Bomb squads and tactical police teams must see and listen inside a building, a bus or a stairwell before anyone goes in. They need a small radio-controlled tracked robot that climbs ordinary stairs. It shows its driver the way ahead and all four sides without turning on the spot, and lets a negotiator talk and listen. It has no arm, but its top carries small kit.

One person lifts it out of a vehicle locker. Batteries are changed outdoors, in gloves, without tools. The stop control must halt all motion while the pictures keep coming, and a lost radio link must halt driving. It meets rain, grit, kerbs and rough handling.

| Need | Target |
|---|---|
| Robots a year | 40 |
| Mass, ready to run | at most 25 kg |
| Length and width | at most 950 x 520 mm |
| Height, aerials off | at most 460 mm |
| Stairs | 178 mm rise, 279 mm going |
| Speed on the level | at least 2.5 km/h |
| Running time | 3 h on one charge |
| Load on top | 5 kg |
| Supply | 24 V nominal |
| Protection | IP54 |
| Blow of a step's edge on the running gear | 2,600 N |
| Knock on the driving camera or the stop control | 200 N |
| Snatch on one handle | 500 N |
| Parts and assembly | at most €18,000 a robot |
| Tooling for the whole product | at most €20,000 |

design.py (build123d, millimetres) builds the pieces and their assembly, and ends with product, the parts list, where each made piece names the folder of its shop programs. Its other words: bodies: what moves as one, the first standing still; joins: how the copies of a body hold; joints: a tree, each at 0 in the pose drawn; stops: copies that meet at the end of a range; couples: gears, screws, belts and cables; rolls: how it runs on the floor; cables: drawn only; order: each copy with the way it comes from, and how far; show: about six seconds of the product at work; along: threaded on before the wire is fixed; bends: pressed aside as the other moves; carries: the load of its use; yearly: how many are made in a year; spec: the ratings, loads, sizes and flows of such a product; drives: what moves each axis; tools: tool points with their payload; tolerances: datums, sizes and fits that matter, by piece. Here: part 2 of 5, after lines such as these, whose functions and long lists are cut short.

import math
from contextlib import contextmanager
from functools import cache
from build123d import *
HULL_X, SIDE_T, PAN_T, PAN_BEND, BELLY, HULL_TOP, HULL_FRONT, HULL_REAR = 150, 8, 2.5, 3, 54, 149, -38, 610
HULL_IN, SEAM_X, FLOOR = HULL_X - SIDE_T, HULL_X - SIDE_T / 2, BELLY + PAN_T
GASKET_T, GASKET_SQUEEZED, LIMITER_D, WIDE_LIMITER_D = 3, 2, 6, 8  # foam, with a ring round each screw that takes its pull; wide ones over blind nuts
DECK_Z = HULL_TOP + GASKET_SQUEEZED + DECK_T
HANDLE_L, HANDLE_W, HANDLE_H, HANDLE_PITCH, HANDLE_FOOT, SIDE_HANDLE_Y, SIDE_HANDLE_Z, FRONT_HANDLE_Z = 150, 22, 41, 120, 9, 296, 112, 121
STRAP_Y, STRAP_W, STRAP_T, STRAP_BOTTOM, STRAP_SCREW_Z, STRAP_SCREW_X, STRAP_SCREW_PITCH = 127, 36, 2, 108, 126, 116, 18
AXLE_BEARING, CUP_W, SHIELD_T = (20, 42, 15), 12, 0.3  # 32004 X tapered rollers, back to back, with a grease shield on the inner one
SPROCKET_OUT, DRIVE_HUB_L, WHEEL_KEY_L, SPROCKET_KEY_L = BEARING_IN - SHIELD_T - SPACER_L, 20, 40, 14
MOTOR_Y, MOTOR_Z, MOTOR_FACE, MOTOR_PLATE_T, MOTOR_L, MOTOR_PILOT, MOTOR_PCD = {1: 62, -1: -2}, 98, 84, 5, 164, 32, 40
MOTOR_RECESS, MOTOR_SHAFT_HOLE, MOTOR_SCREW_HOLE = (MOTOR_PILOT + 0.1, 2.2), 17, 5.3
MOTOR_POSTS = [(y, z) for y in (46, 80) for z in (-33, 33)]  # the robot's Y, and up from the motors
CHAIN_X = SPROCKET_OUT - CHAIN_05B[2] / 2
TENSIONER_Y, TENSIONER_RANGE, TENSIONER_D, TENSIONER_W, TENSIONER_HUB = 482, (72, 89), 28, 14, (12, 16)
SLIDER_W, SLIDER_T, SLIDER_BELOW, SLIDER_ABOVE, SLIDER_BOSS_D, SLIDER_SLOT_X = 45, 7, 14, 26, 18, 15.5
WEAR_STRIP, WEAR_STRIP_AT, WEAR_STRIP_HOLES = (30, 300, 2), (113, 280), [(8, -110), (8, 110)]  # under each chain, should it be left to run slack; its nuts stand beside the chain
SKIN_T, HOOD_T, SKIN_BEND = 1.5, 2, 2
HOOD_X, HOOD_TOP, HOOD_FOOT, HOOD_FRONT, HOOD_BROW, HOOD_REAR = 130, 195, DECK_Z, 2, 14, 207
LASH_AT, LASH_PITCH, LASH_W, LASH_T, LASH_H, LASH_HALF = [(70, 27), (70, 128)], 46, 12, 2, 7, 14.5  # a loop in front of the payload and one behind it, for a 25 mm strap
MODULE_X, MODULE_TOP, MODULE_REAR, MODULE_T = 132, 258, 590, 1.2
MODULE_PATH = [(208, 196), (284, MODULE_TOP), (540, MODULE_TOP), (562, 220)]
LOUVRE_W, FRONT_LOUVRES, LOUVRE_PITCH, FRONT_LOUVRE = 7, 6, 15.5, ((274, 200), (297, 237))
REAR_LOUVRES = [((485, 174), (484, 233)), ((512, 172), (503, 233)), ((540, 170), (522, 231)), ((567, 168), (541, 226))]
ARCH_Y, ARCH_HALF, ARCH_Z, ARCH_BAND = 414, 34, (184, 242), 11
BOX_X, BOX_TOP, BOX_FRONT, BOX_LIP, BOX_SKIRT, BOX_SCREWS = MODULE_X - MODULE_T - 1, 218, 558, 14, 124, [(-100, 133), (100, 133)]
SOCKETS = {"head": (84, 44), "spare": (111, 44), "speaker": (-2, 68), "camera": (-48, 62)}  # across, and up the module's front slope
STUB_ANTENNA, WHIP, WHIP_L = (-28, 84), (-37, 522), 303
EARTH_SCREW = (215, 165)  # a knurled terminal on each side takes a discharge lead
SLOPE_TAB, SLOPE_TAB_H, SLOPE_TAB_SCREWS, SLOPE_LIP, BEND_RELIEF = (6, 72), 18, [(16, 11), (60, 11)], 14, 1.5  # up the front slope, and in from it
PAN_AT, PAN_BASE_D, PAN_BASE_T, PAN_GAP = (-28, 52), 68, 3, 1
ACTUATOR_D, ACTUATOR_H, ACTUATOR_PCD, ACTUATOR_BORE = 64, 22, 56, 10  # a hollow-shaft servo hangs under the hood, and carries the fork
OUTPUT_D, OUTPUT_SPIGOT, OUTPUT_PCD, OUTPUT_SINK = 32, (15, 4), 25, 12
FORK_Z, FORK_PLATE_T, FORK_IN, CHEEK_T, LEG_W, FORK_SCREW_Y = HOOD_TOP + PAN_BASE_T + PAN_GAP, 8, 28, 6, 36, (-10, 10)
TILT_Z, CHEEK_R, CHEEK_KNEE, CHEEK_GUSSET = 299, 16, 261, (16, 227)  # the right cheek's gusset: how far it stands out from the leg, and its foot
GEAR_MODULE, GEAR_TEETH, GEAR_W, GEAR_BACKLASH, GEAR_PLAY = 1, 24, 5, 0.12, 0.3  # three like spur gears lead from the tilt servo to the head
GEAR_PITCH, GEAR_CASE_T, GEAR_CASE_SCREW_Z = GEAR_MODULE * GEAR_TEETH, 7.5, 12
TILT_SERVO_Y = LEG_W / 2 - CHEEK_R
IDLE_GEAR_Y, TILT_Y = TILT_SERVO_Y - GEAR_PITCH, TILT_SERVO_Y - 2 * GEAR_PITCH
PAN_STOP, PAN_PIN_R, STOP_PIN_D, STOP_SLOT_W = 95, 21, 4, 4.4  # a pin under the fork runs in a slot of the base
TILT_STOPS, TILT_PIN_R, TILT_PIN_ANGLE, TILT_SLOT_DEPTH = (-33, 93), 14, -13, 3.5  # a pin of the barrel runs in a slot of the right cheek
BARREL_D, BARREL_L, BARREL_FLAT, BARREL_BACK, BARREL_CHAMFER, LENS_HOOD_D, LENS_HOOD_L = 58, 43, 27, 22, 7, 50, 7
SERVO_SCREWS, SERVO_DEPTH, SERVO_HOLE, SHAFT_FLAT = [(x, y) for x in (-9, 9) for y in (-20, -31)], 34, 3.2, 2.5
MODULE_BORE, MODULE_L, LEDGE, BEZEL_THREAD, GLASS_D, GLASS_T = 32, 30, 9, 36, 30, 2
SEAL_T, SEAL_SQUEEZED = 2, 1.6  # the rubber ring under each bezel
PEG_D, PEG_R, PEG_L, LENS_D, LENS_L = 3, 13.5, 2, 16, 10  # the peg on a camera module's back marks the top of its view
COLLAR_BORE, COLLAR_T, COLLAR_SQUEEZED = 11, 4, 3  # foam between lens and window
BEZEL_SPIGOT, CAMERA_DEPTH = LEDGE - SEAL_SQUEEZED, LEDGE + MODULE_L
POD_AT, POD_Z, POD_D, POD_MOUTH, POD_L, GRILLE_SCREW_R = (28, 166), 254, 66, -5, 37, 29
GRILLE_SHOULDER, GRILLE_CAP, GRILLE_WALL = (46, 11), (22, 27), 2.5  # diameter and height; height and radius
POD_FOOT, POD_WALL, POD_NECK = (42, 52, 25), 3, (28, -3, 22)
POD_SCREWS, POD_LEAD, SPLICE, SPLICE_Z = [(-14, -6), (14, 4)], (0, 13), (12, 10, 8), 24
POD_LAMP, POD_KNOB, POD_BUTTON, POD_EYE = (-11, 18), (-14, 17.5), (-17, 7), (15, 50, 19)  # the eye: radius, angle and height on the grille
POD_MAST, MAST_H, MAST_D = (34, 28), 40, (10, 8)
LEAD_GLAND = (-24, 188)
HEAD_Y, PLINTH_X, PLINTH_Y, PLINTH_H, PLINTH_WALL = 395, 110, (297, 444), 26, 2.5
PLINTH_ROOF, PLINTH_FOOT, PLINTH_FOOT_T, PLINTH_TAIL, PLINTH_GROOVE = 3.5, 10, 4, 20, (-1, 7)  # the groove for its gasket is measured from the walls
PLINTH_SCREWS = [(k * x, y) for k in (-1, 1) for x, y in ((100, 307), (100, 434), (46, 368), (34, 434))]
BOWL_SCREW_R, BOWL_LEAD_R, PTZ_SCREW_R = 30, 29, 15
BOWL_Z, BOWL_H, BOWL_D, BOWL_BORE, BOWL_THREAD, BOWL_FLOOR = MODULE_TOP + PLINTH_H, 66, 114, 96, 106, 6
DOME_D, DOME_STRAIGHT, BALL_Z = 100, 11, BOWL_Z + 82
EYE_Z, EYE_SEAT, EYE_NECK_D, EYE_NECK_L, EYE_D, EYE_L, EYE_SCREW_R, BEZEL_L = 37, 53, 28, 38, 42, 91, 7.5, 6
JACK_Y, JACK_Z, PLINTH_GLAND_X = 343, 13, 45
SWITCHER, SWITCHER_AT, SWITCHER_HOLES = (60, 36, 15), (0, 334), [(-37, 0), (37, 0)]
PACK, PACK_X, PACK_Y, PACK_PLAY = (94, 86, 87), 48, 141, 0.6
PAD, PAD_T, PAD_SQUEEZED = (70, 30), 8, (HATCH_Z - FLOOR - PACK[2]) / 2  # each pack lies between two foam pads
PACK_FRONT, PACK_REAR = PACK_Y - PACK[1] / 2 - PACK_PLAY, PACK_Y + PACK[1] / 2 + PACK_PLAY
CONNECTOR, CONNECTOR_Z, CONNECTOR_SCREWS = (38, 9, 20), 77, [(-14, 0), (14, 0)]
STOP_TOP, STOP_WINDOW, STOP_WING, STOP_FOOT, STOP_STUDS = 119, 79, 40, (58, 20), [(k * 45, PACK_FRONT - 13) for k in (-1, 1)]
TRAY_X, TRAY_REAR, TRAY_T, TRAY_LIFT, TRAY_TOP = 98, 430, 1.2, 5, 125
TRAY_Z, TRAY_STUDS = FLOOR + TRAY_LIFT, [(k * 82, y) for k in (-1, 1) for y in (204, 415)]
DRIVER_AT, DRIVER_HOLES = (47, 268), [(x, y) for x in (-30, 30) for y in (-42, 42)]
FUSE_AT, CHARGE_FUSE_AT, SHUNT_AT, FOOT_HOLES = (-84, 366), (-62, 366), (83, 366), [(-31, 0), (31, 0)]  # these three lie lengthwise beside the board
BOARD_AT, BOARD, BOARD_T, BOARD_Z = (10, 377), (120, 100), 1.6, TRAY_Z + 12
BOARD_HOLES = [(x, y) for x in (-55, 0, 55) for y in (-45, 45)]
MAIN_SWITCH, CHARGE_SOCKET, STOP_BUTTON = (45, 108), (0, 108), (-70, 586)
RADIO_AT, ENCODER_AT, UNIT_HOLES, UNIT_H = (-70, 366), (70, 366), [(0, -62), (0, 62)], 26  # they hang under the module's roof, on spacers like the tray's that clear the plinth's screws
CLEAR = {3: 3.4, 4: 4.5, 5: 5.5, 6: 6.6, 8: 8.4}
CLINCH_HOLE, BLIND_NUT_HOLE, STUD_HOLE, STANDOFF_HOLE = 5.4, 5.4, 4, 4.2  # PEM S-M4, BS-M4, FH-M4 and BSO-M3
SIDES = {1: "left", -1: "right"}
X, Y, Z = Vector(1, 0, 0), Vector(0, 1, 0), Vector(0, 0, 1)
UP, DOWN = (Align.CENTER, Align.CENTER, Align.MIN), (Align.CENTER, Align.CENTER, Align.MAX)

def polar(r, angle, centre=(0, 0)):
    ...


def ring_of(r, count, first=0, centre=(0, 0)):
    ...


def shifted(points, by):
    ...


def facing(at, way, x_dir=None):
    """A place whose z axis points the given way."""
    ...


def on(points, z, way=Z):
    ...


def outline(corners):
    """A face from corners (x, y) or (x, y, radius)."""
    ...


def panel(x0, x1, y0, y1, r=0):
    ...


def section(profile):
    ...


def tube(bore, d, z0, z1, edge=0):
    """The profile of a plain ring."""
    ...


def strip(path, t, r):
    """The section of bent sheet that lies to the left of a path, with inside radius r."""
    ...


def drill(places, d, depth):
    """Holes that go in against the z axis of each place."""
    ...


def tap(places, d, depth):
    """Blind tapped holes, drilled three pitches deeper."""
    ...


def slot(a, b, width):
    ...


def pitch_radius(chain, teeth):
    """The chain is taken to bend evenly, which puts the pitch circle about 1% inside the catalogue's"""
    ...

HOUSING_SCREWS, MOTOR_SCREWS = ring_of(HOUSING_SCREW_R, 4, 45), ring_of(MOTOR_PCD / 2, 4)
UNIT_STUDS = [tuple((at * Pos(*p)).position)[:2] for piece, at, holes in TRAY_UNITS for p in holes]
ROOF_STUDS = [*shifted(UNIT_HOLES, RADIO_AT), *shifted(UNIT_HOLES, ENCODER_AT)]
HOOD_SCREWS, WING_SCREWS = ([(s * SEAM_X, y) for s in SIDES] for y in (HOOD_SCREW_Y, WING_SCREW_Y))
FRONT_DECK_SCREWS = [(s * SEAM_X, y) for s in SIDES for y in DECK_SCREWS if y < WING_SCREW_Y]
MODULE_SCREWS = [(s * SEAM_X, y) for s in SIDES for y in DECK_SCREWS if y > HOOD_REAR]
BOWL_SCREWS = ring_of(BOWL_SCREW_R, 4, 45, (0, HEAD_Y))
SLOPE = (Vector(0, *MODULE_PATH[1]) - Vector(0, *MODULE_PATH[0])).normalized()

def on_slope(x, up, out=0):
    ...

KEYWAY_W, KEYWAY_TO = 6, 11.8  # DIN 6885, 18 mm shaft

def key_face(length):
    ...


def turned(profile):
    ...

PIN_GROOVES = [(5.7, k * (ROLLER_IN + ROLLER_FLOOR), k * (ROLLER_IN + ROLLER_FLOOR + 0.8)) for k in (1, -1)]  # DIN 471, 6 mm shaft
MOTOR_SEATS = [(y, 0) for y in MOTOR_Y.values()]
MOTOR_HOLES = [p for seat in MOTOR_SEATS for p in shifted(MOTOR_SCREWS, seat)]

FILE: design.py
def motor_plate_outline():
    (y0, _), (y1, high) = MOTOR_POSTS[0], MOTOR_POSTS[-1]
    upper = [(y1 + 13, high + 7.5, 6), (y0 - 12, high + 7.5, 10), (min(MOTOR_Y.values()) - 28, 20, 14)]
    return outline(upper + [(y, -z, r) for y, z, r in upper[::-1]])


@cache
def make_motor_plate():
    """x is the robot's Y. It serves either side, with a seat for each gearhead's face: 32 pilot in a recess, four M5 on 40."""
    with BuildPart() as plate:
        extrude(motor_plate_outline(), MOTOR_PLATE_T)
        drill(on(MOTOR_SEATS, MOTOR_PLATE_T), MOTOR_SHAFT_HOLE, MOTOR_PLATE_T)
        drill(on(MOTOR_SEATS, 0, -Z), *MOTOR_RECESS)
        drill(on(MOTOR_HOLES, MOTOR_PLATE_T), MOTOR_SCREW_HOLE, MOTOR_PLATE_T)
        drill(on(MOTOR_POSTS, MOTOR_PLATE_T), CLEAR[5], MOTOR_PLATE_T)
    return plate.part


SLIDER_H, SLIDER_TAP = HULL_IN - CHAIN_X - TENSIONER_HUB[1] / 2, (8, 17)


def slider_outline():
    return panel(-SLIDER_W / 2, SLIDER_W / 2, -SLIDER_BELOW, SLIDER_ABOVE, 4)


def slider_slots():
    return [slot((k * SLIDER_SLOT_X, 0), (k * SLIDER_SLOT_X, TENSIONER_RANGE[1] - TENSIONER_RANGE[0]), CLEAR[6]) for k in (-1, 1)]


@cache
def make_tensioner_slider():
    """Two screws through its slots clamp it on the side plate, and its boss carries the chain roller. y points up."""
    with BuildPart() as slider:
        extrude(slider_outline(), SLIDER_T)
        Cylinder(SLIDER_BOSS_D / 2, SLIDER_H, align=UP)
        extrude(slider_slots(), SLIDER_T, mode=Mode.SUBTRACT)
        tap(on([(0, 0)], SLIDER_H), *SLIDER_TAP)
    return slider.part


@cache
def make_pack_stop():
    """A rib across the floor, with a wing on each side, that the packs drop in behind."""
    side, wall = PACK_X + PACK[0] / 2 + PACK_PLAY, PACK_FRONT - SKIN_T
    with BuildPart() as stop:
        extrude(Plane.YZ * strip([(wall - STOP_FOOT[1], FLOOR), (PACK_FRONT, FLOOR), (PACK_FRONT, STOP_TOP)], SKIN_T, SKIN_BEND), STOP_FOOT[0], both=True)
        extrude(Pos(0, 0, STOP_WINDOW) * strip([(side, wall + STOP_WING), (side, PACK_FRONT), (-side, PACK_FRONT), (-side, wall + STOP_WING)], SKIN_T, SKIN_BEND), STOP_TOP - STOP_WINDOW, dir=Z)
        drill(on(STOP_STUDS, FLOOR + SKIN_T), CLEAR[4], SKIN_T)
    return stop.part


CONNECTORS = [facing((s * PACK_X, PACK_REAR, CONNECTOR_Z), Y, X) for s in SIDES]


@cache
def make_electrics_tray():
    """It stands clear of the belly. Its front wall carries the packs' connectors, and its side walls guard against the chains."""
    start = PACK_REAR + TRAY_T + SKIN_BEND + 1
    with BuildPart() as tray:
        extrude(Plane.XZ.offset(-start) * strip([(-TRAY_X, TRAY_TOP), (-TRAY_X, TRAY_Z), (TRAY_X, TRAY_Z), (TRAY_X, TRAY_TOP)], TRAY_T, SKIN_BEND), TRAY_REAR - start, dir=Y)
        extrude(Plane.YZ * strip([(PACK_REAR, STOP_TOP), (PACK_REAR, TRAY_Z), (TRAY_REAR, TRAY_Z)], TRAY_T, SKIN_BEND), TRAY_X - TRAY_T - SKIN_BEND - 1, both=True)
        drill(on(TRAY_STUDS, TRAY_Z + TRAY_T), CLEAR[4], TRAY_T)
        drill(on(UNIT_STUDS, TRAY_Z + TRAY_T), STUD_HOLE, TRAY_T)
        drill(on(shifted(BOARD_HOLES, BOARD_AT), TRAY_Z + TRAY_T), STANDOFF_HOLE, TRAY_T)
        drill([at * Pos(*p, TRAY_T) for at in CONNECTORS for p in CONNECTOR_SCREWS], CLEAR[3], TRAY_T)
        extrude([at * slot((-4, 0), (4, 0), 10) for at in CONNECTORS], TRAY_T, dir=Y, mode=Mode.SUBTRACT)
    return tray.part


@cache
def make_wear_strip():
    """One of its holes is a slot, so that it can grow when warm."""
    (width, length, t), (fixed, free) = WEAR_STRIP, WEAR_STRIP_HOLES
    with BuildPart() as wear:
        extrude(panel(-width / 2, width / 2, -length / 2, length / 2, 3), t)
        drill(on([fixed], t), CLEAR[4], t)
        with BuildSketch(), Locations(free):
            SlotCenterToCenter(3, CLEAR[4], rotation=90)
        extrude(amount=t, mode=Mode.SUBTRACT)
    return wear.part


@cache
def make_pack_pad():
    with BuildPart() as pad:
        extrude(panel(-PAD[0] / 2, PAD[0] / 2, -PAD[1] / 2, PAD[1] / 2, 3), PAD_T)
    return pad.part


@cache
def make_controller_board():
    with BuildPart() as board:
        extrude(panel(-BOARD[0] / 2, BOARD[0] / 2, -BOARD[1] / 2, BOARD[1] / 2), BOARD_T)
        drill(on(BOARD_HOLES, BOARD_T), 3.2, BOARD_T)
    return board.part


# ---------------------------------------------------------------- hood, module, rear box
def folded_box(half, path, side, feet, t):
    """A cover of one sheet. path: its outside from front to rear, with one level top; side: the rest of a side wall's edge, from the rear round the bottom to the front."""
    top, bottom, bend = max(z for y, z in path), min(z for y, z in side), t + SKIN_BEND
    level = [k for k, (y, z) in enumerate(path) if z == top]
    ends, wings = [], []
    for k, beside, inward in ((level[0], level[0] - 1, 1), (level[1], level[1] + 1, -1)):
        if not 0 <= beside < len(path):
            ends.append([(path[k][0], top), (path[k][0], top - bend)])
            continue
        corner, tip = Vector(*path[k]), Vector(*path[beside])
        down = (tip - corner).normalized()
        setback = bend * math.tan(math.acos(-inward * down.X) / 2)
        root, thick = corner + down * setback, Z.cross(down) * (t * inward)
        wings.append(outline([(p.X, p.Y) for p in (root, tip, tip + thick, root + thick)]))
        shoulder = corner + down * (bend / -down.Y)
        ends.append([(corner.X + inward * setback, top), (corner.X + inward * setback, top - bend), (shoulder.X, shoulder.Y)])
    wall = [(half, bottom), (half, top), (-half, top), (-half, bottom)]
    wall = [(HULL_X, bottom + t), (half, bottom + t), *wall[1:3], (-half, bottom + t), (-HULL_X, bottom + t)] if feet else wall
    with BuildPart() as box:
        extrude(Plane.XZ * strip(wall, t, SKIN_BEND), 2 * HULL_REAR, both=True)
        extrude(Plane.YZ * outline(ends[0][::-1] + ends[1] + side), 2 * HULL_X, both=True, mode=Mode.INTERSECT)
        extrude(Plane.YZ * strip(path[::-1], t, SKIN_BEND), half - bend, both=True)
        extrude([Plane.YZ * wing for wing in wings], half - t - 0.25, both=True)
    return box.part


STRAP_SCREWS = [(STRAP_SCREW_X, k * STRAP_SCREW_PITCH / 2) for k in (-1, 1)]
LASH_SCREWS = [(x + k * LASH_PITCH / 2, y) for x, y in LASH_AT for k in (-1, 1)]
HOOD_NUTS = [(s * x, STRAP_Y + y) for s in SIDES for x, y in STRAP_SCREWS] + LASH_SCREWS
HOOD_GLANDS = {16: LEAD_GLAND, 12: shifted([POD_LEAD], POD_AT)[0]}  # by thread; the second lies under the speaker pod
ACTUATOR_SCREWS, OUTPUT_SCREWS, OUTPUT_HOLE = ring_of(ACTUATOR_PCD / 2, 4, 45), ring_of(OUTPUT_PCD / 2, 4, 45), OUTPUT_D + 1


@cache
def make_hood():
    knee = HOOD_FOOT + HOOD_T + SKIN_BEND + 1
    path = [(HOOD_FRONT, HOOD_FOOT + 0.7), (HOOD_BROW, HOOD_TOP), (HOOD_REAR, HOOD_TOP), (HOOD_REAR, HOOD_FOOT + 0.3)]
    blank = folded_box(HOOD_X, path, [(HOOD_REAR, HOOD_FOOT), (HOOD_FRONT + 1, HOOD_FOOT), (HOOD_FRONT + 1, knee)], True, HOOD_T)
    with BuildPart() as hood:
        add(blank)
        drill(on(HOOD_SCREWS + WING_SCREWS, HOOD_FOOT + HOOD_T) + on(shifted(POD_SCREWS, POD_AT), HOOD_TOP), CLEAR[4], HOOD_T)
        drill(on([PAN_AT], HOOD_TOP), OUTPUT_HOLE, HOOD_T)
        drill(on(shifted(ACTUATOR_SCREWS, PAN_AT), HOOD_TOP), CLEAR[3], HOOD_T)
        drill(on(HOOD_NUTS, HOOD_TOP), CLINCH_HOLE, HOOD_T)
        for d, at in HOOD_GLANDS.items():
            drill(on([at], HOOD_TOP), d + 0.3, HOOD_T)
        extrude([Pos(0, 0, HOOD_FOOT) * slot((x, y), (math.copysign(HULL_X, x), y), 10) for x, y in FRONT_DECK_SCREWS], HOOD_T, dir=Z, mode=Mode.SUBTRACT)  # the deck stays screwed down
    return hood.part


@cache
def make_hood_strap():
    """It comes off with the hood. Its slots take up the scatter of the hood's bends."""
    with BuildPart() as strap:
        extrude(Plane.XZ * strip([(STRAP_SCREW_X - 9, HOOD_TOP), (HULL_X, HOOD_TOP), (HULL_X, STRAP_BOTTOM)], STRAP_T, PAN_BEND), STRAP_W / 2, both=True)
        for mouth in [facing((HULL_X + STRAP_T, 0, STRAP_SCREW_Z), X, Z), *on(STRAP_SCREWS, HOOD_TOP + STRAP_T)]:
            extrude(mouth * slot((-0.8, 0), (0.8, 0), CLEAR[4]), -STRAP_T, mode=Mode.SUBTRACT)
    return strap.part


def arch_slot():
    (z0, z1), edges = ARCH_Z, []
    feet = [[(ARCH_Y + k * half, z0) for k in (-1, 1)] for half in (ARCH_HALF, ARCH_HALF - ARCH_BAND)]
    for (left, right), top in zip(feet, (z1, z1 - 1.3 * ARCH_BAND)):
        for foot in (left, right):
            edges.append(Edge.make_three_point_arc(foot, (ARCH_Y + 0.72 * (foot[0] - ARCH_Y), z0 + 0.6 * (top - z0)), (ARCH_Y, top)))
    return Face(Wire(edges + [Edge.make_line(a, b) for a, b in zip(*feet)]))


EARTH_SCREWS = [facing((s * MODULE_X, *EARTH_SCREW), X * s, Y) for s in SIDES]
TAB_X, TAB_SCREWS = MODULE_X - MODULE_T - 0.1, [facing(on_slope(s * MODULE_X, up, -depth).position, X * s, SLOPE) for s in SIDES for up, depth in SLOPE_TAB_SCREWS]

@cache
def make_module_housing():
    """The front slope carries the sockets: a tab on each side is screwed to the wall, and a lip stiffens its lower edge."""
    knee, t, (low, high), (y, z) = DECK_Z + 8, MODULE_T, SLOPE_TAB, MODULE_PATH[0]
    flat, r = TAB_X - t - SKIN_BEND, BEND_RELIEF / 2
    reliefs = [on_slope(0, high + r, 1) * outline([(s * TAB_X, -r), (s * (flat - 2 * r), -r, r), (s * (flat - 2 * r), r, r), (s * TAB_X, r)]) for s in SIDES]
    tabs = on_slope(0, low) * Plane.XZ.location * strip([(TAB_X, -SLOPE_TAB_H), (TAB_X, 0), (-TAB_X, 0), (-TAB_X, -SLOPE_TAB_H)], t, SKIN_BEND)
    lip = Plane.YZ * strip([tuple(on_slope(0, low).position)[1:], (y, z), (y, z - SLOPE_LIP)], t, SKIN_BEND)
    blank = folded_box(MODULE_X, MODULE_PATH, [MODULE_PATH[-1], (MODULE_REAR, knee), (MODULE_REAR, DECK_Z), (MODULE_PATH[0][0], DECK_Z), MODULE_PATH[0]], True, MODULE_T)
    louvres = [shifted(FRONT_LOUVRE, (k * LOUVRE_PITCH, 0)) for k in range(FRONT_LOUVRES)] + REAR_LOUVRES
    with BuildPart() as housing:
        add(blank)
        extrude(on_slope(0, 0, 1) * panel(-TAB_X, TAB_X, -1, high), -t - 2, mode=Mode.SUBTRACT)
        extrude(reliefs, -t - 2, mode=Mode.SUBTRACT)
        extrude(tabs, high - low, dir=SLOPE)
        extrude(lip, flat - 1, both=True)
        drill(TAB_SCREWS, CLEAR[3], MODULE_X - TAB_X + t)
        drill(on(ROOF_STUDS, MODULE_TOP), STUD_HOLE, t)
        extrude([Plane.YZ * opening for opening in [slot(a, b, LOUVRE_W) for a, b in louvres] + [arch_slot()]], HULL_X, both=True, mode=Mode.SUBTRACT)
        drill(on(MODULE_SCREWS, DECK_Z + MODULE_T) + on(PLINTH_SCREWS, MODULE_TOP), CLEAR[4], MODULE_T)
        drill(EARTH_SCREWS, CLINCH_HOLE, MODULE_T)
        drill([on_slope(*at) for at in SOCKETS.values()], 14.3, MODULE_T)
        drill([on_slope(*STUB_ANTENNA)] + on([WHIP], MODULE_TOP), 10.3, MODULE_T)
    return housing.part


@cache
def make_rear_box():
    """The lip under the module's edge stiffens the top for a blow on the stop button."""
    rear = HULL_REAR + SKIN_T
    blank = folded_box(BOX_X, [(BOX_FRONT, BOX_TOP - BOX_LIP), (BOX_FRONT, BOX_TOP), (rear, BOX_TOP), (rear, BOX_SKIRT)], [(rear, DECK_Z), (BOX_FRONT + 18, DECK_Z)], False, SKIN_T)
    with BuildPart() as box:
        add(blank)
        drill([facing((x, rear, z), Y) for x, z in BOX_SCREWS], CLEAR[4], SKIN_T)
        drill(on([STOP_BUTTON], BOX_TOP), 22.3, SKIN_T)
    return box.part


# ---------------------------------------------------------------- front camera
FORK_HOLE, FORK_TAP, FORK_TAPS = OUTPUT_SPIGOT[0] + 0.3, (3, 7.5), [facing((s * FORK_IN, y, FORK_PLATE_T / 2), X * s) for s in SIDES for y in FORK_SCREW_Y]
PAN_PIN, SINK_D = (0, PAN_PIN_R), 6.9  # ISO 10642 M3


def stop_slot(centre, r, start, turn):
    """Its ends stop a pin that swings from start through turn."""
    play = math.degrees((STOP_SLOT_W - STOP_PIN_D) / 2 / r)
    with BuildSketch() as shape:
        with BuildLine(mode=Mode.PRIVATE) as way:
            CenterArc(centre, r, start + play, turn - 2 * play)
        SlotArc(way.edge(), STOP_SLOT_W)
    return shape.face()


def pan_slot():
    return stop_slot((0, 0), PAN_PIN_R, 90 - PAN_STOP, 2 * PAN_STOP)


def tilt_slot():
    return stop_slot((TILT_Y, TILT_Z), TILT_PIN_R, TILT_PIN_ANGLE - TILT_STOPS[1], TILT_STOPS[1] - TILT_STOPS[0])


@cache
def make_pan_base():
    """The hood is clamped between it and the pan servo."""
    track, sink = pan_slot(), (SINK_D - CLEAR[3]) / 2
    with BuildPart() as base:
        Cylinder(PAN_BASE_D / 2, PAN_BASE_T, align=UP)
        drill(on([(0, 0)], PAN_BASE_T), OUTPUT_HOLE, PAN_BASE_T)
        drill(on(ACTUATOR_SCREWS, PAN_BASE_T), CLEAR[3], PAN_BASE_T)
        with Locations(*on(ACTUATOR_SCREWS, PAN_BASE_T)):
            Cone(CLEAR[3] / 2, SINK_D / 2, sink, align=DOWN, mode=Mode.SUBTRACT)
        extrude(track, PAN_BASE_T, dir=Z, mode=Mode.SUBTRACT)
    return base.part


def fork_outline(stock=0):
    with BuildSketch() as shape:
        Circle(PAN_BASE_D / 2)
        Rectangle(2 * (FORK_IN + stock), 2 * PAN_BASE_D, mode=Mode.INTERSECT)
    return shape.face()


@cache
def make_fork_plate():
    """A turntable with a flat for each cheek."""
    shape = fork_outline()
    with BuildPart() as plate:
        extrude(shape, FORK_PLATE_T, dir=Z)
        drill(on([(0, 0)], FORK_PLATE_T), FORK_HOLE, FORK_PLATE_T)
        drill(on(OUTPUT_SCREWS, FORK_PLATE_T), CLEAR[3], FORK_PLATE_T)
        drill(on([PAN_PIN], FORK_PLATE_T), STOP_PIN_D, FORK_PLATE_T)
        tap(FORK_TAPS, *FORK_TAP)
    return plate.part


TILT_SEAT, TILT_HOLE = (12.99, 5), 10.5  # 686 bearing
GEAR_SEATS, TILT_SERVO_SCREWS = [(y, TILT_Z) for y in (TILT_Y, IDLE_GEAR_Y, TILT_SERVO_Y)], shifted(SERVO_SCREWS, (TILT_SERVO_Y, TILT_Z))
GEAR_CASE_SCREWS = [(IDLE_GEAR_Y + i * GEAR_PITCH / 2, TILT_Z + j * GEAR_CASE_SCREW_Z) for i in (-1, 1) for j in (-1, 1)]
CHEEK_ARM = [(LEG_W / 2, TILT_Z + CHEEK_R, 2), (TILT_Y - CHEEK_R, TILT_Z + CHEEK_R, CHEEK_R), (TILT_Y - CHEEK_R, TILT_Z - 20, 10), (TILT_Y + 2, CHEEK_KNEE, 6)]


def cheek_outline(s):
    """No gear case backs the right cheek, so its arm comes further down the leg."""
    front, (out, foot) = -LEG_W / 2, CHEEK_GUSSET
    knee = [(front, CHEEK_KNEE, 6)] if s > 0 else [(front - out, CHEEK_KNEE - 10, 6), (front - out, foot, 3), (front, foot, 3)]
    return outline([(front, FORK_Z, 1), (LEG_W / 2, FORK_Z, 1), *(CHEEK_ARM if s > 0 else CHEEK_ARM[:-1]), *knee])


def cheek_holes(s):
    """By diameter: shafts and screws. The left cheek carries the tilt servo."""
    holes = {TILT_HOLE: [GEAR_SEATS[0]] + [GEAR_SEATS[2]] * (s > 0), CLEAR[3]: [(y, FORK_Z + FORK_PLATE_T / 2) for y in FORK_SCREW_Y]}
    return {**holes, SERVO_HOLE: TILT_SERVO_SCREWS} if s > 0 else holes


def cheek(s):
    """x is the robot's Y from the pan axis, y its Z; z runs outward from the inner face."""
    track = tilt_slot()
    with BuildPart() as plate:
        extrude(cheek_outline(s), CHEEK_T)
        drill(on([(TILT_Y, TILT_Z)], 0, -Z), *TILT_SEAT)
        for d, points in cheek_holes(s).items():
            drill(on(points, CHEEK_T), d, CHEEK_T)
        if s > 0:
            drill(on([GEAR_SEATS[1]], CHEEK_T), STOP_PIN_D, CHEEK_T)  # the idle gear's pin
            drill(on(GEAR_CASE_SCREWS, CHEEK_T), 3, CHEEK_T)
        else:
            extrude(track, TILT_SLOT_DEPTH, dir=Z, mode=Mode.SUBTRACT)
            mirror(about=Plane.XY, mode=Mode.REPLACE)
    return plate.part


@cache
def make_gear_case():
    """It follows the left cheek's arm, shuts the tilt gears in, and keeps them on their shafts."""
    with BuildPart() as case:
        extrude(outline([(LEG_W / 2, CHEEK_KNEE, 2), *CHEEK_ARM]), GEAR_CASE_T)
        chamfer(case.edges().group_by(Axis.Z)[-1], 0.8)
        drill(on(GEAR_SEATS, 0, -Z), GEAR_PITCH + 2 * GEAR_MODULE + 1.6, GEAR_W + 2 * GEAR_PLAY)
        drill(on(TILT_SERVO_SCREWS, 0, -Z), 6.6, 2.2)  # room for the servo's screws
        drill(on(GEAR_CASE_SCREWS, GEAR_CASE_T), CLEAR[3], GEAR_CASE_T)
    return case.part


@cache
def make_left_cheek():
    return cheek(1)


@cache
def make_right_cheek():
    return cheek(-1)


def camera_bore(mouth, lead):
    """The room for a camera module behind an M36 x 1 bezel, down to the hole for its lead."""
    floor, relief = mouth - CAMERA_DEPTH, mouth - LEDGE
    return [(BEZEL_THREAD, mouth), (BEZEL_THREAD, relief), (MODULE_BORE, relief), (MODULE_BORE, floor), (lead, floor)]


def bezel_relief(mouth):
    return BEZEL_THREAD + 0.4, mouth - LEDGE, mouth - LEDGE + 2.5


BARREL_LEAD, TRUNNION_D = 8, 6
BARREL = [(BARREL_LEAD, 0, 0.5), (BARREL_D, 0, BARREL_CHAMFER), (BARREL_D, BARREL_L, (BARREL_D - LENS_HOOD_D) / 2), *camera_bore(BARREL_L, BARREL_LEAD)]
SPIGOT_RELIEF = (BEZEL_THREAD - 1.6, -2, 0)
PEG_HOLE, SPANNER_HOLE = (PEG_D + 0.1, PEG_L + 0.2), (2.5, 2)
BARREL_PEG, TILT_PIN, TILT_PIN_SINK = facing((0, PEG_R, BARREL_L - CAMERA_DEPTH), Z), polar(TILT_PIN_R, TILT_PIN_ANGLE), 6
BARREL_PIN = facing((-BARREL_FLAT, TILT_PIN[1], BARREL_BACK - TILT_PIN[0]), -X)


def bezel_profile(d, length, hood, edge):
    seat = length - hood - GLASS_T
    mouth = [(GLASS_D + 6 * hood, length), (GLASS_D + 0.1, length - hood)] if hood else [(GLASS_D + 0.1, length)]
    return [(26, -BEZEL_SPIGOT, 0.4), (BEZEL_THREAD, -BEZEL_SPIGOT, 0.7), (BEZEL_THREAD, 0), (d, 0, 0.5), (d, length, edge), *mouth, (GLASS_D + 0.1, seat), (26, seat)]


LENS_HOOD_DEPTH = LENS_HOOD_L - BEZEL_L
BEZEL, LENS_HOOD = bezel_profile(EYE_D, BEZEL_L, 0, 1), bezel_profile(LENS_HOOD_D, LENS_HOOD_L, LENS_HOOD_DEPTH, 2)


def spanner_holes(profile):
    """For a pin spanner"""
    return [facing(Y * (k * max(corner[0] for corner in profile) / 2) + Z * (BEZEL_L / 2), Y * k) for k in (-1, 1)]


def bezel(profile):
    with BuildPart() as part:
        revolve(section(profile), Axis.Z)
        revolve(section(tube(SPIGOT_RELIEF[0], BEZEL_THREAD + 1, *SPIGOT_RELIEF[1:])), Axis.Z, mode=Mode.SUBTRACT)
        drill(spanner_holes(profile), *SPANNER_HOLE)
    return part.part


@cache
def make_bezel():
    return bezel(BEZEL)


@cache
def make_lens_hood():
    return bezel(LENS_HOOD)


@cache
def make_camera_seal():
    """Lies on the ledge and on the camera module: it seals the bezel, and keeps the module on its peg."""
    with BuildPart() as seal:
        Cylinder(BEZEL_THREAD / 2 - 0.6, SEAL_T, align=UP)
        drill(on([(0, 0)], SEAL_T), 26, SEAL_T)
    return seal.part


@cache
def make_lens_collar():
    """Stuck on the lens and pressed by the window, it keeps the lamps' reflection out."""
    with BuildPart() as collar:
        Cylinder(LENS_D / 2, COLLAR_T, align=UP)
        drill(on([(0, 0)], COLLAR_T), COLLAR_BORE, COLLAR_T)
    return collar.part


@cache
def make_camera_barrel():
    with BuildPart() as barrel:
        revolve(section(BARREL), Axis.Z)
        revolve(section(tube(MODULE_BORE, *bezel_relief(BARREL_L))), Axis.Z, mode=Mode.SUBTRACT)
        extrude(panel(-BARREL_FLAT, BARREL_FLAT, -BARREL_D, BARREL_D), BARREL_L, mode=Mode.INTERSECT)
        drill([facing((BARREL_FLAT, 0, BARREL_BACK), X)], TRUNNION_D, 2 * BARREL_FLAT)
        drill([BARREL_PIN], STOP_PIN_D, TILT_PIN_SINK)
        drill([BARREL_PEG], *PEG_HOLE)
    return barrel.part


def trunnion_profile(length):
    """Knurled, and pressed into the barrel below z = 0. The collar stays 0.1 short of the bearing; past the bearing's k5 seat the shaft is relieved."""
    collar, seat = FORK_IN - BARREL_FLAT - 0.1, FORK_IN - BARREL_FLAT + TILT_SEAT[1]
    return [(0, -7), (TRUNNION_D + 0.025, -7, 0.5), (TRUNNION_D + 0.025, 0), (8, 0), (8, collar), (TRUNNION_D + 0.005, collar), (TRUNNION_D + 0.005, seat),
            (TRUNNION_D - 0.02, seat + 0.5), (TRUNNION_D - 0.02, length, 0.5), (0, length)]


TRUNNION_L, TRUNNION_FLAT_L = FORK_IN - BARREL_FLAT + CHEEK_T + GEAR_W, GEAR_W
DRIVE_TRUNNION, IDLE_TRUNNION = trunnion_profile(TRUNNION_L), trunnion_profile(8)


def flatted(profile, start):
    """A 6 mm shaft with a flat for a gear's D bore."""
    with BuildPart() as part:
        revolve(section(profile), Axis.Z)
        extrude(Pos(0, 0, start) * panel(-4, 4, SHAFT_FLAT, 4), 20, mode=Mode.SUBTRACT)
    return part.part


@cache
def make_drive_trunnion():
    return flatted(DRIVE_TRUNNION, TRUNNION_L - TRUNNION_FLAT_L)


@cache
def make_idle_trunnion():
    return turned(IDLE_TRUNNION)


# ---------------------------------------------------------------- speaker pod
GRILLE_SCREWS, SPEAKER_SEAT, SPEAKER_ROOM, POD_HIGH = ring_of(GRILLE_SCREW_R, 3, 90), 3.4, 46, POD_Z - HOOD_TOP
POD_FACE, EYE_AT = facing((0, POD_MOUTH, POD_HIGH), -Y, X), polar(*POD_EYE[:2])  # z points forward out of the pod's mouth
POD_FITTINGS = {"Volume knob": (facing((POD_FOOT[0] / 2, *POD_KNOB), X, Y), 7.2), "Test button": (facing((POD_FOOT[0] / 2, *POD_BUTTON), X, Y), 5.2)}  # place and hole
FRONT_LAMP, MAST_LAMP = facing((POD_LAMP[0], -POD_FOOT[1] / 2 + POD_WALL, POD_LAMP[1]), -Y), Pos(*POD_MAST, MAST_H - 3)


@cache
def make_speaker_pod():
    """The rear half of a ball for a 50 mm speaker, on a hollow foot with a lamp mast."""
    (width, length, high), (neck, front, rear), r, room, wall = POD_FOOT, POD_NECK, POD_D / 2, SPEAKER_ROOM / 2, POD_WALL
    axis, corner = Axis((0, 0, POD_HIGH), Y), (width / 2 - 2 * wall, length / 2 - 2 * wall)
    with BuildPart() as pod:
        extrude(panel(-width / 2, width / 2, -length / 2, length / 2, 5), high)
        chamfer(pod.edges().group_by(Axis.Z)[-1], 1.5)
        extrude(panel(-neck / 2, neck / 2, front, rear, 3), POD_HIGH - 10)
        revolve(POD_FACE * Plane.XZ.location * outline([(0, 0), (0, -POD_L), (r, -POD_L, r), (r, 0)]), axis)
        extrude(slot(corner, POD_MAST, MAST_D[0] + 2), 8, dir=Z)
        with Locations(POD_MAST):
            Cone(MAST_D[0] / 2, MAST_D[1] / 2, MAST_H, align=UP)
        drill([POD_FACE], 50.6, SPEAKER_SEAT)
        revolve(POD_FACE * Plane.XZ.location * outline([(0, 0), (0, wall - POD_L), (room, wall - POD_L, room - 1), (room, 0)]), axis, mode=Mode.SUBTRACT)
        extrude(panel(wall - width / 2, width / 2 - wall, wall - length / 2, length / 2 - wall, 2), high - wall, mode=Mode.SUBTRACT)
        extrude(panel(-9, 9, front + 4, POD_LEAD[1] + SPLICE[1] / 2, 2), POD_HIGH - 12, mode=Mode.SUBTRACT)
        extrude(POD_FACE * panel(-2, 2, -30, -22), -8, mode=Mode.SUBTRACT)  # way for the grille's leads
        extrude(slot(corner, POD_MAST, 4), 6, dir=Z, mode=Mode.SUBTRACT)  # way for the mast's lead
        drill(on([POD_MAST], MAST_H), 4, MAST_H)
        drill(on([POD_MAST], MAST_H), 6, 3)
        with Locations(*POD_SCREWS):
            Cylinder(5, high - wall, align=UP)
        drill(on(POD_SCREWS, 0, -Z), 5, 10)
        drill([POD_FACE * Pos(*p) for p in GRILLE_SCREWS], 4, 7)
        drill([FRONT_LAMP * Pos(0, 0, wall)], 5.3, wall)
        for place, d in POD_FITTINGS.values():
            drill([place], d, wall)
    return pod.part


@cache
def make_speaker_grille():
    """The front of the ball: a round shoulder, and a cap with the sound holes."""
    (d, shoulder), (high, round_), wall, r = GRILLE_SHOULDER, GRILLE_CAP, GRILLE_WALL, POD_D / 2
    crown = [(0, high), (13, high, round_), (d / 2 - 1, shoulder), (r, shoulder, 10), (r, 0), (d / 2, 0), (d / 2, shoulder - 2 * wall), (12, high - wall, round_ - wall), (0, high - wall)]
    with BuildPart() as grille:
        revolve(Plane.XZ * outline(crown), Axis.Z)
        extrude([Pos(0, 0, 3) * slot(p, (2 * p[0], 2 * p[1]), 6.6) for p in GRILLE_SCREWS], shoulder, dir=Z, mode=Mode.SUBTRACT)
        drill(on(GRILLE_SCREWS, 3), CLEAR[3], 3)
        drill(on([p for p in ring_of(8, 8) + ring_of(14, 14) if math.dist(p, EYE_AT) > 9], high), 2.5, high)
        drill(on([(0, 0)], high), 6.2, high)
        with Locations((*EYE_AT, POD_EYE[2])):
            Cylinder(6, 9, align=DOWN)
            Cylinder(6, 3, align=UP, mode=Mode.SUBTRACT)
        drill(on([EYE_AT], POD_EYE[2]), 8.2, POD_EYE[2])
        extrude(panel(-2, 2, -30, -16), 2, mode=Mode.SUBTRACT)  # way for the grille's leads
    return grille.part


# ---------------------------------------------------------------- sensor head
SWITCHER_Z, SWITCHER_SCREWS = PLINTH_H - PLINTH_ROOF - SWITCHER[2], shifted(SWITCHER_HOLES, SWITCHER_AT)
PLINTH_PORTS = {"Video socket": facing((PLINTH_X, JACK_Y, JACK_Z), X, Y), "Cable gland M12": facing((PLINTH_GLAND_X, PLINTH_Y[0], JACK_Z), -Y, X)}


def plinth_plan(out=0):
    return panel(-PLINTH_X - out, PLINTH_X + out, PLINTH_Y[0] - out, PLINTH_Y[1] + out, 10 + out)


def plinth_band(inner, outer):
    return Face(plinth_plan(outer).outer_wire(), [plinth_plan(inner).outer_wire()])


@cache
def make_plinth():
    """Carries the dome bowl, and the video switch under its roof. A groove in its foot holds the gasket."""
    h, ceiling = PLINTH_H, PLINTH_H - PLINTH_ROOF
    with BuildPart() as plinth:
        extrude(plinth_plan(), h)
        fillet(plinth.edges().group_by(Axis.Z)[-1], 5)
        extrude(panel(-PLINTH_X - PLINTH_FOOT, PLINTH_X + PLINTH_FOOT, PLINTH_Y[0] - PLINTH_FOOT, PLINTH_Y[1] + PLINTH_TAIL, 14), PLINTH_FOOT_T)
        extrude(plinth_plan(-PLINTH_WALL), ceiling, mode=Mode.SUBTRACT)
        extrude(plinth_band(*PLINTH_GROOVE), GASKET_SQUEEZED, mode=Mode.SUBTRACT)
        with Locations(*PLINTH_SCREWS):
            Cylinder(5, ceiling, align=UP)
        with Locations(*on(SWITCHER_SCREWS, ceiling)):
            Cylinder(5, SWITCHER[2] - 3, align=DOWN)
        drill(on(BOWL_SCREWS, h), CLEAR[4], PLINTH_ROOF)
        drill(on(PLINTH_SCREWS, 0, -Z) + on(SWITCHER_SCREWS, SWITCHER_Z + 3, -Z), 5, 10)
        drill(on([(0, HEAD_Y)], h), 40, PLINTH_ROOF)
        drill(on(ring_of(BOWL_LEAD_R, 4, 0, (0, HEAD_Y)), h), 10, PLINTH_ROOF)
        drill(PLINTH_PORTS.values(), 12.3, PLINTH_WALL)
    return plinth.part


@cache
def make_plinth_gasket():
    with BuildPart() as part:
        extrude(plinth_band(PLINTH_GROOVE[0] + 0.5, PLINTH_GROOVE[1] - 0.5), GASKET_T)
    return part.part


BOWL_RELIEF = (BOWL_THREAD - 1.6, BOWL_H - 9, BOWL_H - 7)
BOWL_HOLE, EYE_HOLE, EYE_SPOT = 10, 8, (EYE_NECK_D + 0.1, 8)
BOWL = [(BOWL_HOLE, 0), (76, 0), (BOWL_D, 21), (BOWL_D - 4, BOWL_H - 9, 0.5), (BOWL_THREAD, BOWL_H - 9), (BOWL_THREAD, BOWL_H, 0.7), (101.2, BOWL_H), (101.2, BOWL_H - 1.5),
        (BOWL_BORE, BOWL_H - 1.5), (BOWL_BORE, 16), (78, BOWL_FLOOR), (BOWL_HOLE, BOWL_FLOOR)]
FLOOR_TAPS, FLOOR_HOLES = ring_of(BOWL_SCREW_R, 4, 45), {8: ring_of(BOWL_LEAD_R, 4), CLEAR[3]: ring_of(PTZ_SCREW_R, 4, 45)}
EYE_WAYS = [-Y, X, Y, -X]
EYE_SEATS = [facing(way * EYE_SEAT + Z * EYE_Z, way, Z) for way in EYE_WAYS]
EYE_SCREWS = [polar(EYE_SCREW_R, angle) for angle in (0, 135, 225)]  # uneven, so that a head goes on one way only
RING_RELIEF = (BOWL_THREAD + 0.4, -0.5, 2)
DOME_RING = [(BOWL_THREAD, -8), (112, -8, 0.5), (112, 5, 2.5), (DOME_D + 0.6, 5, 0.5), (DOME_D + 0.6, 2), (BOWL_THREAD, 2)]
EYE_HOLLOW, EYE_RECESS, EYE_PEG = (22, 4), (EYE_D - 4, EYE_L - CAMERA_DEPTH + 4, EYE_L - LEDGE - 4), facing((PEG_R, 0, EYE_L - CAMERA_DEPTH), Z)
EYE = [(EYE_HOLE, 0, 0.4), (EYE_NECK_D, 0, 0.4), (EYE_NECK_D, EYE_NECK_L), (EYE_D, EYE_NECK_L + 7), (EYE_D, EYE_L, 0.4),
       *camera_bore(EYE_L, EYE_HOLLOW[0]), EYE_HOLLOW, (EYE_HOLE, EYE_HOLLOW[1])]


@cache
def make_dome_bowl():
    with BuildPart() as bowl:
        revolve(section(BOWL), Axis.Z)
        revolve(section(tube(BOWL_RELIEF[0], BOWL_THREAD + 1, *BOWL_RELIEF[1:])), Axis.Z, mode=Mode.SUBTRACT)
        drill([seat * Pos(0, 0, EYE_SPOT[1]) for seat in EYE_SEATS], *EYE_SPOT)
        drill(EYE_SEATS, EYE_HOLE, 10)
        drill([seat * Pos(*p) for seat in EYE_SEATS for p in EYE_SCREWS], 3, 10)
        for d, points in {4: FLOOR_TAPS, **FLOOR_HOLES}.items():
            drill(on(points, BOWL_FLOOR), d, BOWL_FLOOR)
    return bowl.part


@cache
def make_dome_ring():
    with BuildPart() as ring:
        revolve(section(DOME_RING), Axis.Z)
        revolve(section(tube(BOWL_THREAD - 1, *RING_RELIEF)), Axis.Z, mode=Mode.SUBTRACT)
    return ring.part


@cache
def make_camera_head():
    with BuildPart() as head:
        revolve(section(EYE), Axis.Z)
        revolve(section(tube(MODULE_BORE, *bezel_relief(EYE_L))), Axis.Z, mode=Mode.SUBTRACT)
        revolve(section(tube(MODULE_BORE - 1, *EYE_RECESS)), Axis.Z, mode=Mode.SUBTRACT)
        drill(on(EYE_SCREWS, EYE_HOLLOW[1]), CLEAR[3], EYE_HOLLOW[1])
        drill([EYE_PEG], *PEG_HOLE)
    return head.part


# ---------------------------------------------------------------- bought parts
# Lip seals, grommets and bushes have their free size, with their makers' allowance. Ball bearings are sealed, and their balls are left out
def hexagon(across_flats):
    return outline(ring_of(across_flats / math.sqrt(3), 6))


@cache
def make_button_screw(d, length):
    head, high, key = {3: (5.7, 1.65, 2), 4: (7.6, 2.2, 2.5), 5: (9.5, 2.75, 3), 6: (10.5, 3.3, 4), 8: (14, 4.4, 5)}[d]
    with BuildPart() as screw:
        revolve(section([(0, -length), (d, -length, 0.1 * d), (d, 0), (head, 0), (head, 0.2 * high), (0.86 * head, 0.6 * high), (1.25 * key, high), (0, high)]), Axis.Z)
        extrude(Pos(0, 0, 0.35 * high) * hexagon(key), high, mode=Mode.SUBTRACT)
    return screw.part


@cache
def make_cap_screw(d, length):
    head, key = {3: (5.5, 2.5), 4: (7, 3), 5: (8.5, 4), 6: (10, 5)}[d]
    with BuildPart() as screw:
        revolve(section([(0, -length), (d, -length, 0.1 * d), (d, 0), (head, 0), (head, d, 0.08 * d), (0, d)]), Axis.Z)
        extrude(Pos(0, 0, 0.45 * d) * hexagon(key), d, mode=Mode.SUBTRACT)
    return screw.part


@cache
def make_hex_screw(d, length):
    flats, high = {4: (7, 2.8), 6: (10, 4)}[d]
    with BuildPart() as screw:
        revolve(section([(0, -length), (d, -length, 0.1 * d), (d, 0), (0, 0)]), Axis.Z)
        extrude(hexagon(flats), high)
    return screw.part


@cache
def make_thumb_screw(length):
    """Its knurl, and the ferrule that keeps a captive one in its sheet, are left out"""
    return turned([(0, -length), (4, -length, 0.4), (4, 0), (9, 0), (9, 4), (13, 4, 0.5), (13, 12, 1), (0, 12)])


@cache
def make_wing_screw(length):
    """DIN 316, M4."""
    wings = outline([(-3, 0.5), (3, 0.5), (11.5, 6, 2.5), (7.5, 12, 2.5), (2.5, 4), (-2.5, 4), (-7.5, 12, 2.5), (-11.5, 6, 2.5)])
    with BuildPart() as screw:
        revolve(section([(0, -length), (4, -length, 0.4), (4, 0), (8, 0), (6, 4.6), (0, 4.6)]), Axis.Z)
        extrude(Plane.XZ * wings, 0.9, both=True)
    return screw.part


@cache
def make_set_screw():
    with BuildPart() as screw:
        revolve(section([(0, -4), (3, -4, 0.35), (3, 0), (0, 0)]), Axis.Z)
        extrude(hexagon(1.5), -1.5, mode=Mode.SUBTRACT)
    return screw.part


@cache
def make_nut(d, flats, high, collar=0):
    with BuildPart() as nut:
        extrude(hexagon(flats), high)
        if collar:
            Cylinder(0.46 * flats, high + collar, align=UP)
        Cylinder(0.56 * flats, high + collar, align=UP, mode=Mode.INTERSECT)
        drill(on([(0, 0)], high + collar), d, high + collar)
    return nut.part


@cache
def make_ring(bore, d, z0, z1, edge=0):
    return turned(tube(bore, d, z0, z1, edge))


@cache
def make_stepped(*profile):
    return turned(list(profile))


RACE = (33, 39)  # the cup's raceway at its back and at its front


@cache
def make_bearing_cup():
    """Its back lies at z = 0."""
    return turned([(RACE[0], 0), (AXLE_BEARING[1], 0, 0.3), (AXLE_BEARING[1], CUP_W, 0.3), (RACE[1], CUP_W)])


@cache
def make_bearing_cone():
    """With its rollers and cage as one ring"""
    bore, _, width = AXLE_BEARING
    return turned([(bore, 0, 0.3), (27, 0), (27, 1), (RACE[0] + 0.4, 1), (RACE[1] - 0.1, CUP_W), (RACE[1] - 2, width - 1), (31, width - 1), (31, width), (bore, width, 0.3)])


@cache
def make_pin_clip():
    with BuildPart() as clip:
        Cylinder(4.2, 0.7, align=UP)
        with Locations((4.3, -1.6), (4.3, 1.6)):
            Cylinder(1.3, 0.7, align=UP)
        drill(on([(0, 0)], 0.7), PIN_GROOVES[0][0], 0.7)
        extrude(panel(0, 6, -0.4, 0.4), 0.7, mode=Mode.SUBTRACT)
    return clip.part


@cache
def make_key(length):
    with BuildPart() as key:
        extrude(key_face(length), KEYWAY_W, dir=X)
    return key.part


@cache
def make_sprocket(chain, teeth, bore, hub, length, keyway=None, set_screw=False):
    """The teeth lie from z = 0 to their width, with a gap on +x; the hub points to +z."""
    pitch, roller, width = chain[:3]
    r, seat = pitch_radius(chain, teeth), roller / 2 + 0.03
    with BuildPart() as wheel:
        with BuildSketch():
            Circle(r + 0.3 * pitch)
            with PolarLocations(r, teeth):
                Circle(seat, mode=Mode.SUBTRACT)
                Polygon((0, -seat), (0.4 * pitch, -seat - 0.15 * pitch), (0.4 * pitch, seat + 0.15 * pitch), (0, seat), align=None, mode=Mode.SUBTRACT)
        extrude(amount=width)
        Cylinder(hub / 2, length, align=UP)
        drill(on([(0, 0)], length), bore, length)
        if keyway:
            extrude(panel(0, keyway[1], -keyway[0] / 2, keyway[0] / 2), length, mode=Mode.SUBTRACT)
        if set_screw:
            drill([facing((0, hub / 2, length - SET_SCREW_IN), Y)], 3, hub / 2)
    return wheel.part


@cache
def make_chain(chain, loop, first):
    """Roller chain along a loop; first is the length to its first roller."""
    pitch, roller, width, plate = chain
    with BuildPart() as part:
        for z in (-1.2, width + 0.1):
            extrude(Pos(0, 0, z) * loop.band(-plate / 2, plate / 2), 1.1, dir=Z)
        with Locations(*[(*loop.at(first + k * pitch)[0], width / 2) for k in range(round(loop.length / pitch))]):
            Cylinder(roller / 2, width + 1)
            Cylinder(roller / 4, width + 4.6)
    return part.part


@cache
def make_gearmotor():
    """Planetary gearhead, motor, brake and encoder; the face is at z = 0."""
    body = [(12.1, 2), (MOTOR_PILOT, 2), (MOTOR_PILOT, 0), (52, 0, 0.5), (52, -46), (60, -46, 1), (60, -126, 1), (52, -126), (52, -150, 1), (40, -150), (40, -MOTOR_L, 1), (0, -MOTOR_L), (0, -20), (12.1, -20)]
    with BuildPart() as motor:
        revolve(section(body), Axis.Z)
        drill(on(MOTOR_SCREWS, 0), 5, 10)
    return motor.part


@cache
def make_gearmotor_shaft():
    out = SPROCKET_OUT - MOTOR_FACE
    with BuildPart() as part:
        revolve(section([(0, -19.8), (12, -19.8), (12, out, 0.5), (0, out)]), Axis.Z)
        extrude(Pos(0, 0, out - 15) * panel(0, 7.5, -2, 2), 14)
    return part.part


@cache
def make_servo():
    with BuildPart() as servo:
        extrude(panel(-14.25, 14.25, -35.25, 11.25, 3), -SERVO_DEPTH)
        drill(on([(0, 0)], 0), 6.1, 10)
        drill(on(SERVO_SCREWS, 0), 3, 8)
    return servo.part


@cache
def make_servo_shaft():
    return flatted(tube(0, 6, -9.8, CHEEK_T + GEAR_W, 0.4), CHEEK_T)


@cache
def make_gear(bore, flat=None):
    """Involute teeth of 20 degrees, one of them on +x; the bore's flat is on +y."""
    pitch = GEAR_PITCH / 2
    base, root, tip = pitch * math.cos(math.radians(20)), pitch - 1.25 * GEAR_MODULE, pitch + GEAR_MODULE

    def involute(r):
        return math.sqrt(max(r / base, 1) ** 2 - 1) - math.acos(min(base / r, 1))

    def flank(r, k):
        return polar(r, k * math.degrees((math.pi * GEAR_MODULE - GEAR_BACKLASH) / (4 * pitch) + involute(pitch) - involute(r)))

    with BuildSketch() as tooth:
        with BuildLine():
            for k in (-1, 1):
                Polyline((0, 0), flank(base, k))
                ThreePointArc(flank(base, k), flank(pitch, k), flank(tip, k))
            Line(flank(tip, -1), flank(tip, 1))
        make_face()
    with BuildPart() as gear:
        with BuildSketch():
            Circle(root)
            with PolarLocations(0, GEAR_TEETH):
                add(tooth.sketch)
            Circle(bore / 2, mode=Mode.SUBTRACT)
            if flat:
                add(panel(-bore, bore, flat, bore))
        extrude(amount=GEAR_W)
    return gear.part


@cache
def make_pan_servo():
    """Its mounting face lies at z = 0."""
    pocket = OUTPUT_D + 0.1
    with BuildPart() as case:
        revolve(section([(ACTUATOR_BORE, -ACTUATOR_H, 1), (ACTUATOR_D, -ACTUATOR_H, 1), (ACTUATOR_D, 0, 0.5), (pocket, 0), (pocket, -OUTPUT_SINK), (ACTUATOR_BORE, -OUTPUT_SINK)]), Axis.Z)
        drill(on(ACTUATOR_SCREWS, 0), 3, 8)
    return case.part


@cache
def make_pan_servo_output():
    """Its flange lies at z = 0."""
    (spigot, high), low = OUTPUT_SPIGOT, HOOD_TOP - HOOD_T - FORK_Z - OUTPUT_SINK + 0.1
    with BuildPart() as output:
        revolve(section([(ACTUATOR_BORE, low), (OUTPUT_D, low), (OUTPUT_D, 0, 0.4), (spigot, 0), (spigot, high, 0.5), (ACTUATOR_BORE, high, 0.4)]), Axis.Z)
        drill(on(OUTPUT_SCREWS, 0), 3, 7)
    return output.part


@cache
def make_sunk_screw(length):
    """ISO 10642 M3; the top of its head lies at z = 0."""
    with BuildPart() as screw:
        revolve(section([(0, -length), (3, -length, 0.3), (3, -1.86), (6.72, 0), (0, 0)]), Axis.Z)
        extrude(hexagon(2), -1.1, mode=Mode.SUBTRACT)
    return screw.part

@cache
def make_splice_block():
    with BuildPart() as block:
        Box(*SPLICE, align=UP)
    return block.part


@cache
def make_handle():
    half, grip = HANDLE_L / 2, HANDLE_PITCH / 2 - 11
    shape = [(-half, 0), (-grip, 0), (-grip + 4, HANDLE_H - 11, 9), (grip - 4, HANDLE_H - 11, 9), (grip, 0), (half, 0), (half, 15, 3), (half - 26, HANDLE_H, 8), (26 - half, HANDLE_H, 8), (-half, 15, 3)]
    feet = [(k * HANDLE_PITCH / 2, 0) for k in (-1, 1)]
    with BuildPart() as handle:
        extrude(Plane.XZ * outline(shape), HANDLE_W / 2, both=True)
        fillet([e for e in handle.edges() if abs(abs(e.center().Y) - HANDLE_W / 2) < 1e-6 and e.center().Z > 1], 2.5)
        drill(on(feet, HANDLE_H), CLEAR[6], HANDLE_H)
        drill(on(feet, HANDLE_H), 11.5, HANDLE_H - HANDLE_FOOT)
    return handle.part


@cache
def make_lashing_loop():
    """The strap passes under its bar, along y."""
    foot = LASH_PITCH / 2 + 6
    with BuildPart() as loop:
        extrude(Plane.XZ * strip([(-foot, 0), (-LASH_HALF, 0), (-LASH_HALF, LASH_H), (LASH_HALF, LASH_H), (LASH_HALF, 0), (foot, 0)], LASH_T, 2), LASH_W / 2, both=True)
        drill(on([(k * LASH_PITCH / 2, 0) for k in (-1, 1)], LASH_T), CLEAR[4], LASH_T)
    return loop.part


@cache
def make_battery_pack():
    """The notch in its back slides down over a connector; a webbing loop on top pulls it out."""
    (width, length, high), notch = PACK, CONNECTOR[0] / 2 + 0.5
    with BuildPart() as pack:
        extrude(panel(-width / 2, width / 2, -length / 2, length / 2, 3), high)
        extrude(panel(-notch, notch, length / 2 + PACK_PLAY - CONNECTOR[1], length / 2), CONNECTOR_Z + CONNECTOR[2] / 2 + 4 - FLOOR - PAD_SQUEEZED, mode=Mode.SUBTRACT)
        extrude(Plane.XZ.offset(28) * strip([(-38, high - 1), (-28, high + 3), (28, high + 3), (38, high - 1)], 1.5, 4), 9, both=True)
    return pack.part


@cache
def make_pack_connector():
    """Its back lies at z = 0; its blades are left out"""
    width, depth, high = CONNECTOR
    with BuildPart() as connector:
        extrude(panel(-width / 2, width / 2, -high / 2, high / 2, 3), -depth)
        drill(on(CONNECTOR_SCREWS, 0), 3, 7)
    return connector.part


@cache
def make_camera_module():
    with BuildPart() as module:
        revolve(section([(0, -MODULE_L), (MODULE_BORE - 0.2, -MODULE_L, 0.5), (MODULE_BORE - 0.2, 0), (LENS_D, 0), (LENS_D, LENS_L), (0, LENS_L)]), Axis.Z)
        with Locations((PEG_R, 0, -MODULE_L)):
            Cylinder(PEG_D / 2, PEG_L, align=DOWN)
    return module.part


def footed(foot, holes, case, high):
    """A case on a 3 mm foot."""
    with BuildPart() as unit:
        extrude(panel(-foot[0] / 2, foot[0] / 2, -foot[1] / 2, foot[1] / 2, 3), 3)
        extrude(panel(-case[0] / 2, case[0] / 2, -case[1] / 2, case[1] / 2, 3), high)
        drill(on(holes, 3), CLEAR[4], 3)
    return unit.part


@cache
def make_motor_driver():
    case = footed((92, 96), DRIVER_HOLES, (64, 68), 20)
    with BuildPart() as driver:
        add(case)
        with Locations(*[(s * 39, y, 0) for s in SIDES for y in range(-30, 31, 10)]):
            Box(14, 2.5, 30, align=UP)
        with Locations(*[(s * 16, -14, 20) for s in SIDES]):
            Cylinder(9, 16, align=UP)
        with Locations((0, 24, 20)):
            Box(60, 14, 12, align=UP)
    return driver.part


@cache
def make_fuse_holder():
    return footed((74, 20), FOOT_HOLES, (46, 20), 22)


@cache
def make_shunt_regulator():
    return footed((74, 20), FOOT_HOLES, (46, 20), 42)


@cache
def make_contactor():
    return footed((74, 36), FOOT_HOLES, (44, 36), 42)


@cache
def make_radio_unit():
    return footed((70, 138), UNIT_HOLES, (70, 108), UNIT_H)


@cache
def make_video_switch():
    return footed((SWITCHER[0] + 26, SWITCHER[1]), SWITCHER_HOLES, SWITCHER[:2], SWITCHER[2])


@cache
def make_deck_socket():
    return turned([(0, -12), (12, -12), (12, 0), (17, 0), (17, 3), (12, 3), (12, 3 + SOCKET_L), (0, 3 + SOCKET_L)])


@cache
def make_deck_plug():
    return turned([(12, 0), (16, 0, 1), (16, 14, 1), (14, 14), (14, 34), (9, PLUG_L), (0, PLUG_L), (0, SOCKET_L + 1), (12, SOCKET_L + 1)])


@cache
def make_gland(d, bore):
    """Its rubber insert, which closes on the leads, is left out"""
    with BuildPart() as gland:
        revolve(section([(bore, -8), (d, -8), (d, 5), (d + 4, 5, 1), (d + 4, d + 5, 3), (bore, d + 5)]), Axis.Z)
        extrude(hexagon(d + 3), 3.5)
        drill(on([(0, 0)], 4), bore, 4)
    return gland.part


@cache
def make_main_switch():
    with BuildPart() as switch:
        revolve(section([(0, -42), (21, -42), (21, -14), (22, -14), (22, 0), (32, 0), (32, 4, 1), (0, 4)]), Axis.Z)
        extrude(panel(-4, 4, -14, 14, 3), 14)
    return switch.part


@cache
def make_dome():
    r = DOME_D / 2
    with BuildPart() as dome:
        revolve(Plane.XZ * outline([(r - 2, 0), (r + 2, 0), (r + 2, 2), (r, 2), (r, DOME_STRAIGHT + r, r), (0, DOME_STRAIGHT + r), (0, DOME_STRAIGHT + r - 2), (r - 2, DOME_STRAIGHT + r - 2, r - 2)]), Axis.Z)
    return dome.part


@cache
def make_o_ring(middle, cord):
    with BuildPart() as ring:
        Torus(middle / 2, cord / 2)
    return ring.part


PTZ_BASE_H, BALL_D = 36, 60


@cache
def make_dome_unit_base():
    with BuildPart() as base:
        revolve(section([(0, 0), (42, 0), (42, PTZ_BASE_H, 1), (12.1, PTZ_BASE_H), (12.1, PTZ_BASE_H - 10), (0, PTZ_BASE_H - 10)]), Axis.Z)
        drill(on(ring_of(PTZ_SCREW_R, 4, 45), 0, -Z), 3, 8)
    return base.part
